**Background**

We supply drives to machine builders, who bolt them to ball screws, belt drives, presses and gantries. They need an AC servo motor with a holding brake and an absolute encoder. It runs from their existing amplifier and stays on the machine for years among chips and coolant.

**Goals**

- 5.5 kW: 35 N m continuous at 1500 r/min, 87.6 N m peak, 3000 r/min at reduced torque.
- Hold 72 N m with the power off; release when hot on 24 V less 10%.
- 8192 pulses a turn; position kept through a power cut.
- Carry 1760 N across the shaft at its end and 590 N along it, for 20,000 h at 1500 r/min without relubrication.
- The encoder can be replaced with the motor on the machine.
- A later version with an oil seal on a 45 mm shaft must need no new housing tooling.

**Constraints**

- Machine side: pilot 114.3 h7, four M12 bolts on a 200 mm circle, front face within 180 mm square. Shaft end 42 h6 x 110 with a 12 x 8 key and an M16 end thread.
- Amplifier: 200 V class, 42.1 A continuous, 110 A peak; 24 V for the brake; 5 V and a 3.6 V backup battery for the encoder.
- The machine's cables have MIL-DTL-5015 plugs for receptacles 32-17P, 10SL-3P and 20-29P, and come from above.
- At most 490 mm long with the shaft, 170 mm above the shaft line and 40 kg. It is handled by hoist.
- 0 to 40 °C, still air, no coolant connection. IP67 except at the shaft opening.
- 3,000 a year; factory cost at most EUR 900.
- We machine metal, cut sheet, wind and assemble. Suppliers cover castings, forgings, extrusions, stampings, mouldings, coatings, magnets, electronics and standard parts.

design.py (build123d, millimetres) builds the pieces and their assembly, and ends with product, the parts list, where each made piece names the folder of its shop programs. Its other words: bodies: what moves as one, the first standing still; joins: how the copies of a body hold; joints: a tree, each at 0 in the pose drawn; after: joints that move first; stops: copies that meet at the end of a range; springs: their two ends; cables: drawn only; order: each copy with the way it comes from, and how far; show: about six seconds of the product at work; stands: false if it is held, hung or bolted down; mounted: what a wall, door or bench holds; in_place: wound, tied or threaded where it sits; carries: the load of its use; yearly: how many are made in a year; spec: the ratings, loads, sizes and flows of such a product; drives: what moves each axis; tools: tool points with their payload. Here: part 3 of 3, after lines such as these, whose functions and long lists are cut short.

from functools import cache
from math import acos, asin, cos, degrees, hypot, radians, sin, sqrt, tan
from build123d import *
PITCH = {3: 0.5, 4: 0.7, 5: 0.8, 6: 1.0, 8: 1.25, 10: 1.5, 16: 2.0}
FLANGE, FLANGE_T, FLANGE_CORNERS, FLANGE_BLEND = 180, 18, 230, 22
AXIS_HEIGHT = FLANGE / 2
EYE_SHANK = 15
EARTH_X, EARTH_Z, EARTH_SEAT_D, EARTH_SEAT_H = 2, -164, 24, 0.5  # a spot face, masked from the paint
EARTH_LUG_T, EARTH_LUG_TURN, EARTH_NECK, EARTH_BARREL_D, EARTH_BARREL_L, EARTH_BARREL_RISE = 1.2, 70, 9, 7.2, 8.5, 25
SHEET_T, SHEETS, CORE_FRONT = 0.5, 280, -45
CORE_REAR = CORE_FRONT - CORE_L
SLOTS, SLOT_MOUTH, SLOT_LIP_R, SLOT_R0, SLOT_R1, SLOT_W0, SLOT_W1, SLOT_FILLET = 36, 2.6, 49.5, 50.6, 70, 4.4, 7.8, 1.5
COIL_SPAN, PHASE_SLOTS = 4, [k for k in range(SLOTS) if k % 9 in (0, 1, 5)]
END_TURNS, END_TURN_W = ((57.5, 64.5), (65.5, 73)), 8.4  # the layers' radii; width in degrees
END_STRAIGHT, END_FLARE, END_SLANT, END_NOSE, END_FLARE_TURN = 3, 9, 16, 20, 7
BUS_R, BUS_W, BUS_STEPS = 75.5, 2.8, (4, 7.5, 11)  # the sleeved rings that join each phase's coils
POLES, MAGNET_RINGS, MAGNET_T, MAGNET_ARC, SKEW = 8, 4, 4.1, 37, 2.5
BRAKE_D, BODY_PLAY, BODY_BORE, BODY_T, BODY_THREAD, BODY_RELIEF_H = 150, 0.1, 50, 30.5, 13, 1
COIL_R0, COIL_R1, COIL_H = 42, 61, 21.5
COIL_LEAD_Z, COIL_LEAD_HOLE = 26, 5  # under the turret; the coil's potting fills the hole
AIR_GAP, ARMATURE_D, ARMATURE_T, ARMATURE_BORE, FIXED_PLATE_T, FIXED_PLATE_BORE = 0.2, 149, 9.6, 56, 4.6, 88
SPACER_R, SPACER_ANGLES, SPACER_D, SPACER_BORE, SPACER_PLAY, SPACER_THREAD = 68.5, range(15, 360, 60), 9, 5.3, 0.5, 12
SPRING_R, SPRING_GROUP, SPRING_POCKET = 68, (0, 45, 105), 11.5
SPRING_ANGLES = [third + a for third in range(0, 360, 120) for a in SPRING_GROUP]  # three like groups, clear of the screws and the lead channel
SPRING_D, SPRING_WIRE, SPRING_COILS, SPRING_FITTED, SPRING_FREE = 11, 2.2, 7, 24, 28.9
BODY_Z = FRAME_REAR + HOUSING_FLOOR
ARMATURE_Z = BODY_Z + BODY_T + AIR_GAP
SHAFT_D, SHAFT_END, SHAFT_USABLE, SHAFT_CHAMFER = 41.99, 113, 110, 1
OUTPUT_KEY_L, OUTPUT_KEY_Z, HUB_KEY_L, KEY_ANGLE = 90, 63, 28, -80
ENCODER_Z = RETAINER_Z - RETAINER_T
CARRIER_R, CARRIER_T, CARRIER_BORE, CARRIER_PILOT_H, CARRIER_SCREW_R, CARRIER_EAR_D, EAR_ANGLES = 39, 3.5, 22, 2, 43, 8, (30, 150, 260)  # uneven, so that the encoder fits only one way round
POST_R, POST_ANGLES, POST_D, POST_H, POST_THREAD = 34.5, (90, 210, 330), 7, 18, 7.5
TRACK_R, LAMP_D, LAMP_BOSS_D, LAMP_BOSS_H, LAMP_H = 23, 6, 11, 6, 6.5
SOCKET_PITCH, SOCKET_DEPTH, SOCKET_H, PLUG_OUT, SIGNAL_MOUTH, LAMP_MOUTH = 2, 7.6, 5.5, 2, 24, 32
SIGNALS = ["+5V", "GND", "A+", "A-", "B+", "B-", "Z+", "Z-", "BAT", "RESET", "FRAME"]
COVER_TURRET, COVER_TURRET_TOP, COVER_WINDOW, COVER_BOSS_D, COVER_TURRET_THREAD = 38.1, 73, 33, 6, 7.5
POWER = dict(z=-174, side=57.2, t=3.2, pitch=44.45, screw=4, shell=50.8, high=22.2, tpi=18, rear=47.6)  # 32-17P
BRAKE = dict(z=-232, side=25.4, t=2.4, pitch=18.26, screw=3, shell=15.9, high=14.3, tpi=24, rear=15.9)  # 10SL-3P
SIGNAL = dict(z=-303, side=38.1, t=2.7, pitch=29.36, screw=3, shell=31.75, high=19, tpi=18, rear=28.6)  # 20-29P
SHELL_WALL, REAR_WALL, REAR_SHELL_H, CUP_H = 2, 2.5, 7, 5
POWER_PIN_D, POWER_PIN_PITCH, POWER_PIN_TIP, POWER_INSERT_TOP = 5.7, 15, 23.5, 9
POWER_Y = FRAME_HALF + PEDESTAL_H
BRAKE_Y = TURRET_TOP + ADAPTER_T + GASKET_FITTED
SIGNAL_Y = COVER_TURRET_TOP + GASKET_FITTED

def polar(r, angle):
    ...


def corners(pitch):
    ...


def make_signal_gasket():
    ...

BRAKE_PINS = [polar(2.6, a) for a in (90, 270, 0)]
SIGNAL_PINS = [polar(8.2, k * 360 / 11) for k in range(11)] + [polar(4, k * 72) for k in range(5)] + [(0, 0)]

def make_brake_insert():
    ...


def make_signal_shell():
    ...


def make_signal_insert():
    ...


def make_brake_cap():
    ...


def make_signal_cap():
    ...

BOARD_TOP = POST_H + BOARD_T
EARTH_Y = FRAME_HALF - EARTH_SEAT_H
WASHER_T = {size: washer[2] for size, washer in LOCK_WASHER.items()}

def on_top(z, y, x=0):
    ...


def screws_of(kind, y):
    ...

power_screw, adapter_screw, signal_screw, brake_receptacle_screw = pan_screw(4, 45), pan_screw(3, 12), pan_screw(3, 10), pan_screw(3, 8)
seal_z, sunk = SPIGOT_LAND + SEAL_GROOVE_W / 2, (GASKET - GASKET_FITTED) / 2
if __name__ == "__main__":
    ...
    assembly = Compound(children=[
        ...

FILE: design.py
        on_top(BRAKE["z"], BRAKE_Y) * make_brake_insert(),  # Brake insert-1
        *[place * brake_receptacle_screw for place in screws_of(BRAKE, BRAKE_Y + WASHER_T[3])],  # Brake receptacle screw
        on_top(BRAKE["z"], BRAKE_Y + BRAKE["t"] + BRAKE["high"]) * make_brake_cap(),  # Brake cap-1
        on_top(SIGNAL["z"], COVER_TURRET_TOP - sunk) * make_signal_gasket(),  # Signal gasket-1
        on_top(SIGNAL["z"], SIGNAL_Y) * make_signal_shell(),  # Signal receptacle-1
        on_top(SIGNAL["z"], SIGNAL_Y) * make_signal_insert(),  # Signal insert-1
        *[place * signal_screw for place in screws_of(SIGNAL, SIGNAL_Y + WASHER_T[3])],  # Signal screw
        on_top(SIGNAL["z"], SIGNAL_Y + SIGNAL["t"] + SIGNAL["high"]) * make_signal_cap(),  # Signal cap-1
    ])


# ---------------------------------------------------------------- Product

def copies(name, count):
    return [f"{name}-{k + 1}" for k in range(count)]


def spot(x, y, z):
    """A place on the shaft line's axes, in the product's."""
    return [z, x, AXIS_HEIGHT + y]


def radial(angle):
    return [0, *polar(1, angle)]


def lead(d, colour, *points):
    """A fixed lead through points (x, y, z, direction) on the shaft line's axes."""
    return {"d": d, "finish": f"{colour} plastic", "through": [["stator", spot(x, y, z), [w, u, v]] for x, y, z, (u, v, w) in points]}


def made(folder, material, finish):
    return {"folder": folder, "material": material, "finish": finish}


def bought(name, material, finish, **more):
    return {"bought": name, "material": material, "finish": finish, **more}


def put(names, way, travel):
    return {"put": [names] if isinstance(names, str) else names, "from": way, "travel": travel}


FRONT, REAR, UP = [1, 0, 0], [-1, 0, 0], [0, 0, 1]
STATOR_SHEETS, ROTOR_SHEETS, MAGNETS = copies("Stator sheet", SHEETS), copies("Rotor sheet", SHEETS), copies("Magnet", POLES * MAGNET_RINGS)
SEPARATORS, WEDGES = copies("Slot separator", SLOTS), copies("Slot wedge", SLOTS)
LINERS, WINDINGS, SMALL_WASHERS = copies("Slot liner", SLOTS), ["Winding U-1", "Winding V-1", "Winding W-1"], copies("Small washer", 12)
POWER_UNIT = "sealed receptacle MIL-DTL-5015, box mount, 32-17P, 4 pins with solder cups, 80 A"
BRAKE_UNIT = "sealed receptacle MIL-DTL-5015, box mount, 10SL-3P, 3 pins, 13 A"
SIGNAL_UNIT = "sealed receptacle MIL-DTL-5015, box mount, 20-29P, 17 pins, 13 A"
FRONT_UNIT, REAR_UNIT = "sealed ball bearing 6309-2RS, 45 x 100 x 25", "sealed ball bearing 6307-2RS, 35 x 80 x 21"
BLACK = "#141416 paint"

POWER_CUPS, BRAKE_CUPS, SIGNAL_CUPS = (y - REAR_SHELL_H - CUP_H for y in (POWER_Y, BRAKE_Y, SIGNAL_Y))
PLUG_Z, LAMP_LEAD_Z = ENCODER_Z - BOARD_TOP - SOCKET_H / 2, ENCODER_Z - LAMP_BOSS_H - 2.5
POWER_LEAD_D, BRAKE_LEAD_D, BRAKE_LEAD_TURNS, BRAKE_LEAD_SWELL, SIGNAL_BEND_R = 4.5, 1.2, 2.5, 5, 3.7
# The loops of U, V, W and earth in the pedestal: the pin, and the points that the curve leans toward (across, up, along from the receptacle)
POWER_LOOPS = (
    (3, ((-1, 103, -23), (25, 110, -15), (34, 99, 0), (19, 100, 27), (-5, 94, 15))),
    (1, ((8, 98, -12), (54, 122, 6), (5, 128, 54), (-41, 110, 23), (-7, 81, -7))),
    (2, ((-18, 126, -12), (-47, 103, 25), (6, 90, 53), (45, 96, 12), (0, 80, -20))),
    (0, ((-30, 104, -3), (-21, 119, -28), (8, 113, -33), (17, 96, -13), (8, 100, 2))),
)


def power_lead(colour, start, pin, poles):
    """Looped at R 14 or more, so that the receptacle lifts 40 mm: its cups then stand 28 mm above the pedestal to be soldered and sleeved."""
    along, across = corners(POWER_PIN_PITCH)[pin]
    curve, steps = Edge.make_bezier(start, *[(x, y, POWER["z"] + z) for x, y, z in (*poles, (across, POWER_CUPS, along))]), 12
    return lead(POWER_LEAD_D, colour, *[(*curve.position_at(k / steps), tuple(curve.tangent_at(k / steps))) for k in range(steps + 1)])


def phase_lead(phase, colour, x):
    return power_lead(colour, (x, sqrt((BUS_R + BUS_W / 2) ** 2 - x**2), CORE_REAR - BUS_STEPS[phase]), *POWER_LOOPS[phase])


def star_link(a, b):
    return lead(POWER_LEAD_D, "white", *[(*polar(END_TURNS[0][0], angle), CORE_REAR - END_SLANT, (*polar(1, angle + 90 + inward), 0)) for angle, inward in ((a, 30), (b, -30))])


def earth_lead():
    out, up = polar(EARTH_BARREL_L, EARTH_BARREL_RISE)
    along, across = polar(EARTH_NECK + out, EARTH_LUG_TURN)
    return power_lead("green", (EARTH_X - across, EARTH_Y + EARTH_BARREL_D / 2 + up, EARTH_Z - along), *POWER_LOOPS[-1])


def brake_lead(colour, side):
    """Coiled in the turret, so that it reaches through while the housing slides on, and the receptacle lifts 40 mm to be soldered."""
    x, steps = side * 0.9, 30

    def place(t):
        u, v = polar(x + (side * BRAKE_PINS[0][1] - x) * t + side * BRAKE_LEAD_SWELL * sin(radians(180 * t)) ** 2, 360 * BRAKE_LEAD_TURNS * t)
        return Vector(u, BRAKE_D / 2 + (BRAKE_CUPS - BRAKE_D / 2) * t, BRAKE["z"] + v)

    coils = [(*place(k / steps), tuple((place((k + 0.1) / steps) - place((k - 0.1) / steps)).normalized())) for k in range(steps + 1)]
    return lead(BRAKE_LEAD_D, colour, (x, COIL_R1 - 0.1, BODY_Z + COIL_LEAD_Z, (0, 1, 0)), *coils)


def lamp_lead(colour, y):
    bend = (LAMP_LEAD_Z - PLUG_Z) / 2
    return lead(0.9, colour, (-TRACK_R - LAMP_D / 2 - 1, y, LAMP_LEAD_Z, (-1, 0, 0)), (-CARRIER_R + 2, y, LAMP_LEAD_Z, (-1, 0, 0)), (-CARRIER_R + 2 - bend, y, LAMP_LEAD_Z - bend, (0, 0, -1)),
                (-CARRIER_R + 2, y, PLUG_Z, (1, 0, 0)), (-LAMP_MOUTH - PLUG_OUT, y, PLUG_Z, (1, 0, 0)))


def signal_leads():
    """The plug faces away from the receptacle, so the leads are long enough to draw the cover off and then unplug it."""
    colours = ["red", "black", "blue", "white", "yellow", "grey", "green", "brown", "orange", "purple", "pink"]
    cups, y, r = sorted(SIGNAL_PINS[:len(SIGNALS)], key=lambda p: p[1]), -SIGNAL_MOUTH - PLUG_OUT, SIGNAL_BEND_R
    way = [(y, PLUG_Z, (0, -1, 0)), (y - r, PLUG_Z - r, (0, 0, -1)), (y, PLUG_Z - 2 * r, (0, 1, 0)), (POST_R - 2, PLUG_Z - 2 * r, (0, 1, 0))]
    return [lead(1, colour, *[((k - (len(SIGNALS) - 1) / 2) * SOCKET_PITCH, *point) for point in way], (v, SIGNAL_CUPS, SIGNAL["z"] + u, (0, 1, 0))) for k, (colour, (u, v)) in enumerate(zip(colours, cups))]


product = {
    "name": "AC servo motor 5.5 kW with holding brake and absolute encoder",
    "yearly": 3000,
    "pieces": {
        "Frame": made("frame", "aluminium 6063-T6", BLACK),
        "Front flange": {**made("front_flange", "aluminium A380", BLACK), "inside": "aluminium"},
        "Brake housing": made("brake_housing", "aluminium A380", BLACK),
        "Encoder cover": made("encoder_cover", "aluminium A380", BLACK),
        "Pedestal": made("pedestal", "aluminium A380", BLACK),
        "Adapter plate": made("adapter_plate", "mild steel S235", BLACK),
        "Label": made("label", "PET", "white plastic"),
        "Stator sheet": made("stator_sheet", "electrical steel M400-50A", "steel"),
        "Shaft": made("shaft", "steel C45", "steel"),
        "Rotor sheet": made("rotor_sheet", "electrical steel M400-50A", "steel"),
        "Balance plate": made("balance_plate", "stainless steel 304", "stainless steel"),
        "Bearing retainer": made("bearing_retainer", "mild steel S235", "zinc steel"),
        "Magnet body": made("magnet_body", "mild steel S235", "zinc steel"),
        "Armature": made("armature", "mild steel S235", "blackened steel"),
        "Fixed plate": made("fixed_plate", "mild steel S235", "blackened steel"),
        "Spacer": made("spacer", "free-cutting steel 11SMnPb30", "steel"),
        "Brake spring": made("brake_spring", "spring steel", "steel"),
        "Brake disc": made("brake_disc", "steel C45", "steel"),
        "Brake hub": made("brake_hub", "steel C45", "blackened steel"),
        "Encoder carrier": made("encoder_carrier", "aluminium A380", "aluminium"),
        "Code hub": made("code_hub", "free-cutting steel 11SMnPb30", "blackened steel"),
        "Encoder board": made("encoder_board", "FR4", "green plastic"),
        **{f"{name} gasket": bought(f"flange gasket MS52000, shell size {size}", "rubber NBR", "black rubber", grams=1) for name, size in (("Brake", 10), ("Signal", 20))},
        "Grommet": bought("flanged grommet for a 20 hole, bore 17.6, 8 long", "silicone", "black rubber", grams=1),
        "Slot liner": bought("slot liner, aramid paper 0.25, class F", "aramid paper", "#e8dfc4 plastic", grams=1.5),
        "Slot separator": bought("slot separator, aramid tape 0.38, class F", "aramid paper", "#e8dfc4 plastic", grams=0.3),
        "Slot wedge": bought("slot wedge, glass laminate 3.7 x 0.8, class F", "glass fibre", "#b9b06a plastic", grams=0.8),
        "Phase paper": bought("phase insulation, aramid tape 0.25, class F", "aramid paper", "#e8dfc4 plastic", grams=1.5),
        **{f"{end} lacing": bought("lacing cord, braided polyester 1.5 x 0.5, class F", "polyester", "white plastic", grams=2) for end in ("Front", "Rear")},
        **{f"Winding {phase}": bought(f"enamelled copper wire 1.15, class F, wound as phase {phase}, 200 V 42.1 A", "copper", "copper", grams=1080) for phase in "UVW"},
        "Magnet": bought("NdFeB arc magnet N38SH, R43 x 4.1 x 34.5, nickel-plated", "NdFeB", "nickel", grams=31),
        "Rotor band": bought("glass tape in epoxy, 0.4 thick", "glass fibre", "#c9b36a plastic", grams=30),
        "Front bearing inner": bought(FRONT_UNIT, "bearing steel 100Cr6", "steel", grams=430),
        "Front bearing outer": bought(FRONT_UNIT, "bearing steel 100Cr6", "steel", grams=400),
        "Rear bearing inner": bought(REAR_UNIT, "bearing steel 100Cr6", "steel", grams=230),
        "Rear bearing outer": bought(REAR_UNIT, "bearing steel 100Cr6", "steel", grams=230),
        "Wave washer": bought("wave washer for a 100 bore, 89 x 99 x 1, free height 5.2, 400 N at 2.5", "spring steel", "blackened steel", grams=12, flexible=True),
        "Hub ring": bought("retaining ring DIN 471 42 x 1.75", "spring steel", "blackened steel", grams=6.5, flexible=True),
        "Bearing ring": bought("retaining ring DIN 471 35 x 1.5", "spring steel", "blackened steel", grams=4, flexible=True),
        "Output key": bought("parallel key DIN 6885 A 12 x 8 x 90", "steel C45", "steel", grams=66),
        "Hub key": bought("parallel key DIN 6885 A 12 x 8 x 28", "steel C45", "steel", grams=19),
        "Zero pin": bought("parallel pin ISO 2338 2 x 8", "steel", "steel", grams=0.2),
        "Core pin": bought("parallel pin ISO 2338 6 x 12", "steel", "steel", grams=2.6),

        "Brake coil": bought("brake coil 24 V 24 W, 1000 turns of enamelled wire 0.55 in layers, class F, potted", "copper", "#a8501e plastic", grams=760),
        "Lining": bought("friction lining ring 125 x 105 x 1.2, ground", "friction material", "#5a4a3a plastic", grams=9),
        "Shim": bought("shim ring DIN 988 5 x 10 x 0.3", "spring steel", "steel", grams=0.14),
        "Code disc": bought("glass code disc 56 x 12 x 1, chrome tracks, 1024 lines and an absolute track", "glass", "chrome", grams=6),
        "Lamp": bought("infrared LED emitter with lens, 20 mA, to 110 C", "PC", "#30304a plastic", grams=1),
        "Photo array": bought("encoder photodiode array with 15-bit interpolator, 14 pins, to 125 C, 0.75 from its disc", "epoxy", "black plastic", grams=0.3),
        "Signal socket": bought("socket JST S11B-PH-SM4", "PA6", "white plastic", grams=0.8),
        "Signal plug": bought("plug JST PHR-11", "PA6", "white plastic", grams=0.6),
        "Lamp socket": bought("socket JST S2B-PH-SM4", "PA6", "white plastic", grams=0.2),
        "Lamp plug": bought("plug JST PHR-2", "PA6", "white plastic", grams=0.1),
        "Power receptacle": bought(POWER_UNIT, "aluminium", "#6b7068 paint", grams=45),
        "Power insert": bought(POWER_UNIT, "bakelite", "#5d6a75 plastic", grams=25),
        "Power pin": bought(POWER_UNIT, "brass", "nickel", grams=8),
        "Brake receptacle": bought(BRAKE_UNIT, "aluminium", "#6b7050 paint", grams=8),
        "Brake insert": bought(BRAKE_UNIT, "bakelite", "#5d6a75 plastic", grams=3),
        "Signal receptacle": bought(SIGNAL_UNIT, "aluminium", "#55594c paint", grams=19),
        "Signal insert": bought(SIGNAL_UNIT, "bakelite", "#5d6a75 plastic", grams=14),
        "Brake cap": bought("push-on dust cap, shell size 10", "LDPE", "#f0382c plastic", grams=2),
        "Signal cap": bought("push-on dust cap, shell size 20", "LDPE", "#f0382c plastic", grams=4),
        "Eyebolt": bought("eyebolt JIS B 1168 M8", "steel", "#a39a7c paint", grams=30, threads=[{"male": True, "d": 8, "pitch": PITCH[8], "from": [0, 0, 0], "to": [0, 0, -EYE_SHANK]}]),
        "Earth lug": bought("ring terminal R8-6, 8 mm2, M6", "copper", "tin", grams=3),
        "Tie washer": bought("spring lock washer DIN 7980 10", "spring steel", "zinc steel", grams=2.3),
        "Earth washer": bought("spring lock washer DIN 7980 6", "spring steel", "zinc steel", grams=0.6),
        "Power washer": bought("spring lock washer DIN 127 4", "spring steel", "zinc steel", grams=0.2),
        "Small washer": bought("spring lock washer DIN 127 3", "spring steel", "zinc steel", grams=0.1),
        "Sealing washer": bought("bonded sealing washer M6, 10 x 1, steel with a nitrile lip", "steel", "zinc steel", grams=0.3),
        "Frame O-ring": {"bought": "ORING 158x2"},
        "Cover O-ring": {"bought": "ORING 96x2"},
        "Bearing O-ring": {"bought": "ORING 100x2"},
        "Pedestal O-ring": {"bought": "ORING 52x2"},
        "Power O-ring": {"bought": "ORING 48x2"},
        "Adapter O-ring": {"bought": "ORING 18x2"},
        "Dowel": {"bought": "ISO2338 4x10"},
        # Each screw without a lock washer is set in thread locker
        "Flange screw": {"bought": "ISO4762 M10x25"},
        "Brake screw": {"bought": "ISO4762 M6x20"},
        "Plate screw": {"bought": "ISO10642 M5x30"},
        "Cover screw": {"bought": "ISO4762 M4x12"},
        "Retainer screw": {"bought": "ISO4762 M4x12"},
        "Centre screw": {"bought": "ISO4762 M4x16"},
        "Carrier screw": {"bought": "ISO4762 M3x8"},
        "Board screw": {"bought": "ISO4762 M3x8"},
        "Tie bolt": {"bought": "ISO4762 M10x65", "finish": "zinc steel"},
        "Earth screw": {"bought": "ISO4762 M6x10", "finish": "zinc steel"},
        "Power screw": {"bought": "ISO7045 M4x45", "finish": "zinc steel"},
        "Adapter screw": {"bought": "ISO7045 M3x12", "finish": "zinc steel"},
        "Signal screw": {"bought": "ISO7045 M3x10", "finish": "zinc steel"},
        "Brake receptacle screw": {"bought": "ISO7045 M3x8", "finish": "zinc steel"},
    },
    # The lined disc also slides on its spline, to the middle of the air gap when the brake is released
    "bodies": {
        "stator": ["Frame-1"],
        "rotor": ["Shaft-1", "Output key-1", *copies("Balance plate", 2), *ROTOR_SHEETS, *MAGNETS, "Rotor band-1", "Front bearing inner-1", "Rear bearing inner-1", "Bearing ring-1",
                  "Hub key-1", "Brake hub-1", "Hub ring-1", "Brake disc-1", *copies("Lining", 2), "Code hub-1", "Code disc-1", "Centre screw-1", "Zero pin-1"],
        "armature": ["Armature-1"],
    },
    "joins": [
        *[[a, b, "weld"] for a, b in zip(STATOR_SHEETS, STATOR_SHEETS[1:])],  # laser seams along the grooves in the stack's back
        *[[sheet, "Frame-1", "press"] for sheet in STATOR_SHEETS],
        # The impregnating resin bonds each liner to every sheet, and each winding to all of its liners, wedges and papers
        *[[liner, STATOR_SHEETS[0], "glue"] for liner in LINERS],
        *[[winding, LINERS[3 * phase], "glue"] for phase, winding in enumerate(WINDINGS)],
        *[[separator, liner, "glue"] for separator, liner in zip(SEPARATORS, LINERS)],
        *[[WEDGES[(k + 3 * phase) % SLOTS], winding, "glue"] for phase, winding in enumerate(WINDINGS) for k in PHASE_SLOTS],
        *[[paper, WINDINGS[0], "glue"] for paper in copies("Phase paper", 2)],
        *[[name, WINDINGS[0], "tie"] for name in ("Front lacing-1", "Rear lacing-1")],
        # Every rotor sheet is bonded to the shaft, which takes up its tongue's play, and to eight magnets; the band to all magnets
        [ROTOR_SHEETS[SHEETS // 2], "Shaft-1", "glue"],
        *[[sheet, MAGNETS[k * MAGNET_RINGS // SHEETS * POLES + k % POLES], "glue"] for k, sheet in enumerate(ROTOR_SHEETS)],
        ["Rotor band-1", MAGNETS[0], "glue"],
        *[[name, "Shaft-1", "press"] for name in (*copies("Balance plate", 2), "Front bearing inner-1", "Rear bearing inner-1", "Output key-1", "Hub key-1", "Zero pin-1")],
        *[[dowel, "Frame-1", "press"] for dowel in copies("Dowel", 2)],
        ["Grommet-1", "Frame-1", "press"],
        ["Core pin-1", "Frame-1", "press"],
        ["Brake coil-1", "Magnet body-1", "glue"],
        *[[lining, "Brake disc-1", "glue"] for lining in copies("Lining", 2)],
        ["Code disc-1", "Code hub-1", "glue"],
        ["Lamp-1", "Encoder carrier-1", "glue"],
        *[[name, "Encoder board-1", "solder"] for name in ("Photo array-1", "Signal socket-1", "Lamp socket-1")],
        # The plugs hold by their contacts and detents, and the caps by ribs that the thread presses flat
        ["Signal plug-1", "Signal socket-1", "press"],
        ["Lamp plug-1", "Lamp socket-1", "press"],
        ["Brake cap-1", "Brake receptacle-1", "press"],
        ["Signal cap-1", "Signal receptacle-1", "press"],
        ["Label-1", "Frame-1", "glue"],
    ],
    "joints": [
        {"name": "shaft", "type": "hinge", "on": "stator", "moves": "rotor", "at": spot(0, 0, 0), "axis": FRONT, "after": {"brake": AIR_GAP}},
        {"name": "brake", "type": "slide", "on": "stator", "moves": "armature", "at": spot(0, 0, ARMATURE_Z), "axis": REAR, "range": [0, AIR_GAP]},
    ],
    "stops": [{"joint": "brake", "at": 0, "between": ["Armature-1", "Lining-1"]}, {"joint": "brake", "at": AIR_GAP, "between": ["Armature-1", "Magnet body-1"]}],
    "springs": [{"copy": f"Brake spring-{k + 1}", "from": ["stator", spot(*polar(SPRING_R, a), ARMATURE_Z - SPRING_FITTED)],
                 "to": ["armature", spot(*polar(SPRING_R, a), ARMATURE_Z)]} for k, a in enumerate(SPRING_ANGLES)],
    # Brake: nine springs of 245 N on two faces at 57.6 mm, friction 0.35, hold 89 N m. At 120 C on 21.6 V the coil draws the armature
    # with 3600 N, and with 2280 N against 2120 when the gap has worn to twice its size. It has no place of its own among the drives
    "drives": [{"joint": "shaft", "by": ["Winding U-1", "Magnet-1"], "rated": 35, "peak": 87.6, "speed": 18000, "brake": True}],
    "tools": [{"on": "Shaft-1", "at": spot(0, 0, SHAFT_END), "payload_kg": 179}],  # no payload, but a belt's pull of 1760 N across the shaft
    # Rails, all from the amplifier's cabinet, which also holds breaker, overload guard, contactor, brake relay and stop circuit:
    #   200 V three-phase, 42.1 A, 110 A peak: power pins A, B, C, 8 mm2 leads to windings U, V, W, in star
    #   earth: power pin D, 8 mm2 lead to the lug on the frame's bare spot face; its four screws bond the pedestal and the shell
    #   24 V, 1 A: brake pins A and B, two 0.3 mm2 leads to the brake coil
    #   5 V, 0.2 A, and battery 3.6 V: eleven leads from the signal receptacle to J1 of the encoder board, with A, B, Z, reset and frame
    #   lamp, 20 mA: two leads from J2 of the encoder board
    "cables": [
        phase_lead(0, "red", 5),
        phase_lead(1, "white", -8),
        phase_lead(2, "black", 4),
        star_link(200, 240),
        star_link(320, 360),
        earth_lead(),
        brake_lead("red", 1),
        brake_lead("black", -1),
        lamp_lead("red", 1),
        lamp_lead("black", -1),
        *signal_leads(),
    ],
    "order": [
        {"put": ["Frame-1"]},
        {"group": "stator", "steps": [
            {"put": STATOR_SHEETS[:1]},
            *[put(sheet, FRONT, 5) for sheet in STATOR_SHEETS[1:]],
            put(LINERS, FRONT, 150),
            put(SEPARATORS, FRONT, 150),  # each in its turn, between the layers as the coils go in
            *[{"put": [winding], "in_place": "wound"} for winding in WINDINGS],
            put(WEDGES, FRONT, 170),
            {"put": copies("Phase paper", 2), "in_place": "wound"},
            {"put": ["Front lacing-1", "Rear lacing-1"], "in_place": "tied"},
        ]},
        put("@stator", REAR, 200),  # its leads upward, and its angle set by a peg in the core pin's hole
        put("Core pin-1", UP, 15),
        put("Grommet-1", UP, 15),
        put("Dowel-1", FRONT, 10),
        put("Dowel-2", REAR, 10),
        {"group": "rotor", "steps": [
            {"put": ["Shaft-1"]},
            put("Zero pin-1", REAR, 10),
            put("Balance plate-1", REAR, 265),
            *[put(sheet, REAR, 260) for sheet in ROTOR_SHEETS],
            put("Balance plate-2", REAR, 120),
            *[put(magnet, radial(KEY_ANGLE + k * 360 / POLES), 15) for k, magnet in enumerate(MAGNETS)],
            {"put": ["Rotor band-1"], "in_place": "wound"},
            put("Hub key-1", radial(KEY_ANGLE), 15),
            put("Brake hub-1", REAR, 105),
            put("Hub ring-1", REAR, 75),
            {"group": "brake", "steps": [
                {"put": ["Magnet body-1"]},
                put("Brake coil-1", FRONT, 25),
                put(copies("Brake spring", len(SPRING_ANGLES)), FRONT, 30),
                put(copies("Spacer", len(SPACER_ANGLES)), FRONT, 10),
                put("Armature-1", FRONT, 20),
                {"group": "disc", "steps": [{"put": ["Brake disc-1"]}, put("Lining-1", REAR, 10), put("Lining-2", FRONT, 10)]},
                put("@disc", FRONT, 15),  # on a centring plug, until the springs hold it
                put(copies("Shim", len(SPACER_ANGLES)), FRONT, 5),
                put("Fixed plate-1", FRONT, 10),
                put(copies("Plate screw", len(SPACER_ANGLES)), FRONT, 35),
            ]},
            put("@brake", REAR, 95),  # applied, and in the open: it is turned until its disc takes the spline, and its gap is gauged
            put(["Rear bearing inner-1", "Rear bearing outer-1"], REAR, 45),
            put("Bearing ring-1", REAR, 20),
            {"group": "housing", "steps": [{"put": ["Brake housing-1"]}, put("Frame O-ring-2", FRONT, 15), put("Cover O-ring-1", REAR, 20)]},
            put("@housing", REAR, 100),  # the bearing pilots it, and the brake's leads are drawn up through the turret
            put(copies("Sealing washer", 3), REAR, 20),
            put(copies("Brake screw", 3), REAR, 40),
            put("Bearing retainer-1", REAR, 20),
            put(copies("Retainer screw", 3), REAR, 25),
        ]},
        put("@rotor", REAR, 340),  # on a guide, which holds the shaft's end until the flange is on
        put(copies("Tie washer", 4), REAR, 20),
        put(copies("Tie bolt", 4), REAR, 90),
        put(["Front bearing inner-1", "Front bearing outer-1"], FRONT, 155),  # warmed
        {"group": "flange", "steps": [{"put": ["Front flange-1"]}, put("Frame O-ring-1", REAR, 20), put("Wave washer-1", REAR, 30), put("Bearing O-ring-1", REAR, 20)]},
        put("@flange", FRONT, 155),
        put(copies("Flange screw", 4), FRONT, 45),
        {"group": "carrier", "steps": [{"put": ["Encoder carrier-1"]}, put("Lamp-1", REAR, 20)]},
        put("@carrier", REAR, 20),
        put(copies("Carrier screw", 3), REAR, 25),
        {"group": "code wheel", "steps": [{"put": ["Code hub-1"]}, put("Code disc-1", REAR, 10)]},
        put("@code wheel", REAR, 25),
        {"group": "board", "steps": [{"put": ["Encoder board-1"]}, put("Photo array-1", FRONT, 5), put(["Signal socket-1", "Lamp socket-1"], REAR, 5)]},
        put("@board", REAR, 15),
        put("Lamp plug-1", radial(180), 15),
        put("Signal plug-1", radial(270), 20),
        put(copies("Board screw", 3), REAR, 15),  # once the board is shifted for the best signals
        put("Centre screw-1", REAR, 30),  # with a spanner on the hub's flats; the zero pin has set its angle
        {"group": "cover", "steps": [
            {"put": ["Encoder cover-1"]},
            put("Signal gasket-1", UP, 10),
            put(["Signal receptacle-1", "Signal insert-1"], UP, 25),
            put(SMALL_WASHERS[:4], UP, 25),
            put(copies("Signal screw", 4), UP, 35),
        ]},
        put("@cover", REAR, 60),
        put(copies("Cover screw", 4), REAR, 70),
        put("Earth lug-1", UP, 15),
        put("Earth washer-1", UP, 15),
        put("Earth screw-1", UP, 20),
        put(["Pedestal O-ring-1", "Adapter O-ring-1"], UP, 20),
        put(["Pedestal-1", "Adapter plate-1"], UP, 25),
        put(SMALL_WASHERS[8:], UP, 10),
        put(copies("Adapter screw", 4), UP, 20),
        put(["Power O-ring-1", "Brake gasket-1"], UP, 15),
        put(["Power receptacle-1", "Power insert-1", *copies("Power pin", 4)], UP, 40),  # soldered while lifted, then its loops are laid in
        put(["Brake receptacle-1", "Brake insert-1"], UP, 25),
        put([*copies("Power washer", 4), *SMALL_WASHERS[4:8]], UP, 25),
        put([*copies("Power screw", 4), *copies("Brake receptacle screw", 4)], UP, 70),
        put([*copies("Eyebolt", 2), "Label-1", "Brake cap-1", "Signal cap-1"], UP, 25),
        put("Output key-1", radial(KEY_ANGLE), 15),
    ],
    "show": [
        {"move": {"brake": AIR_GAP}, "seconds": 0.5},
        {"move": {"shaft": 180}, "seconds": 1.2},
        {"move": {"shaft": 900}, "seconds": 2.3, "steady": True},
        {"move": {"shaft": 720}, "seconds": 1.5},
        {"move": {"brake": 0}, "seconds": 0.5},
    ],
    "carries": [{"on": ["Shaft-1"], "newtons": 1760}],
    "stands": False,
    "mounted": ["Front flange-1"],
    "spec": {
        "size": [438, FLANGE, 240], "grams": 35000, "volts": 200, "watts": 5500,
        "ip": 67,  # except at the shaft's opening, which only the bearing's seals close
        "mates": [["Front flange-1", "PCD 200"], ["Shaft-1", "M16"]],
        "loads": [{"joint": "shaft", "newton_metres": 87.6}, {"on": "Shaft-1", "newtons": 590, "way": REAR, "at": spot(0, 0, SHAFT_END)}],
    },
}
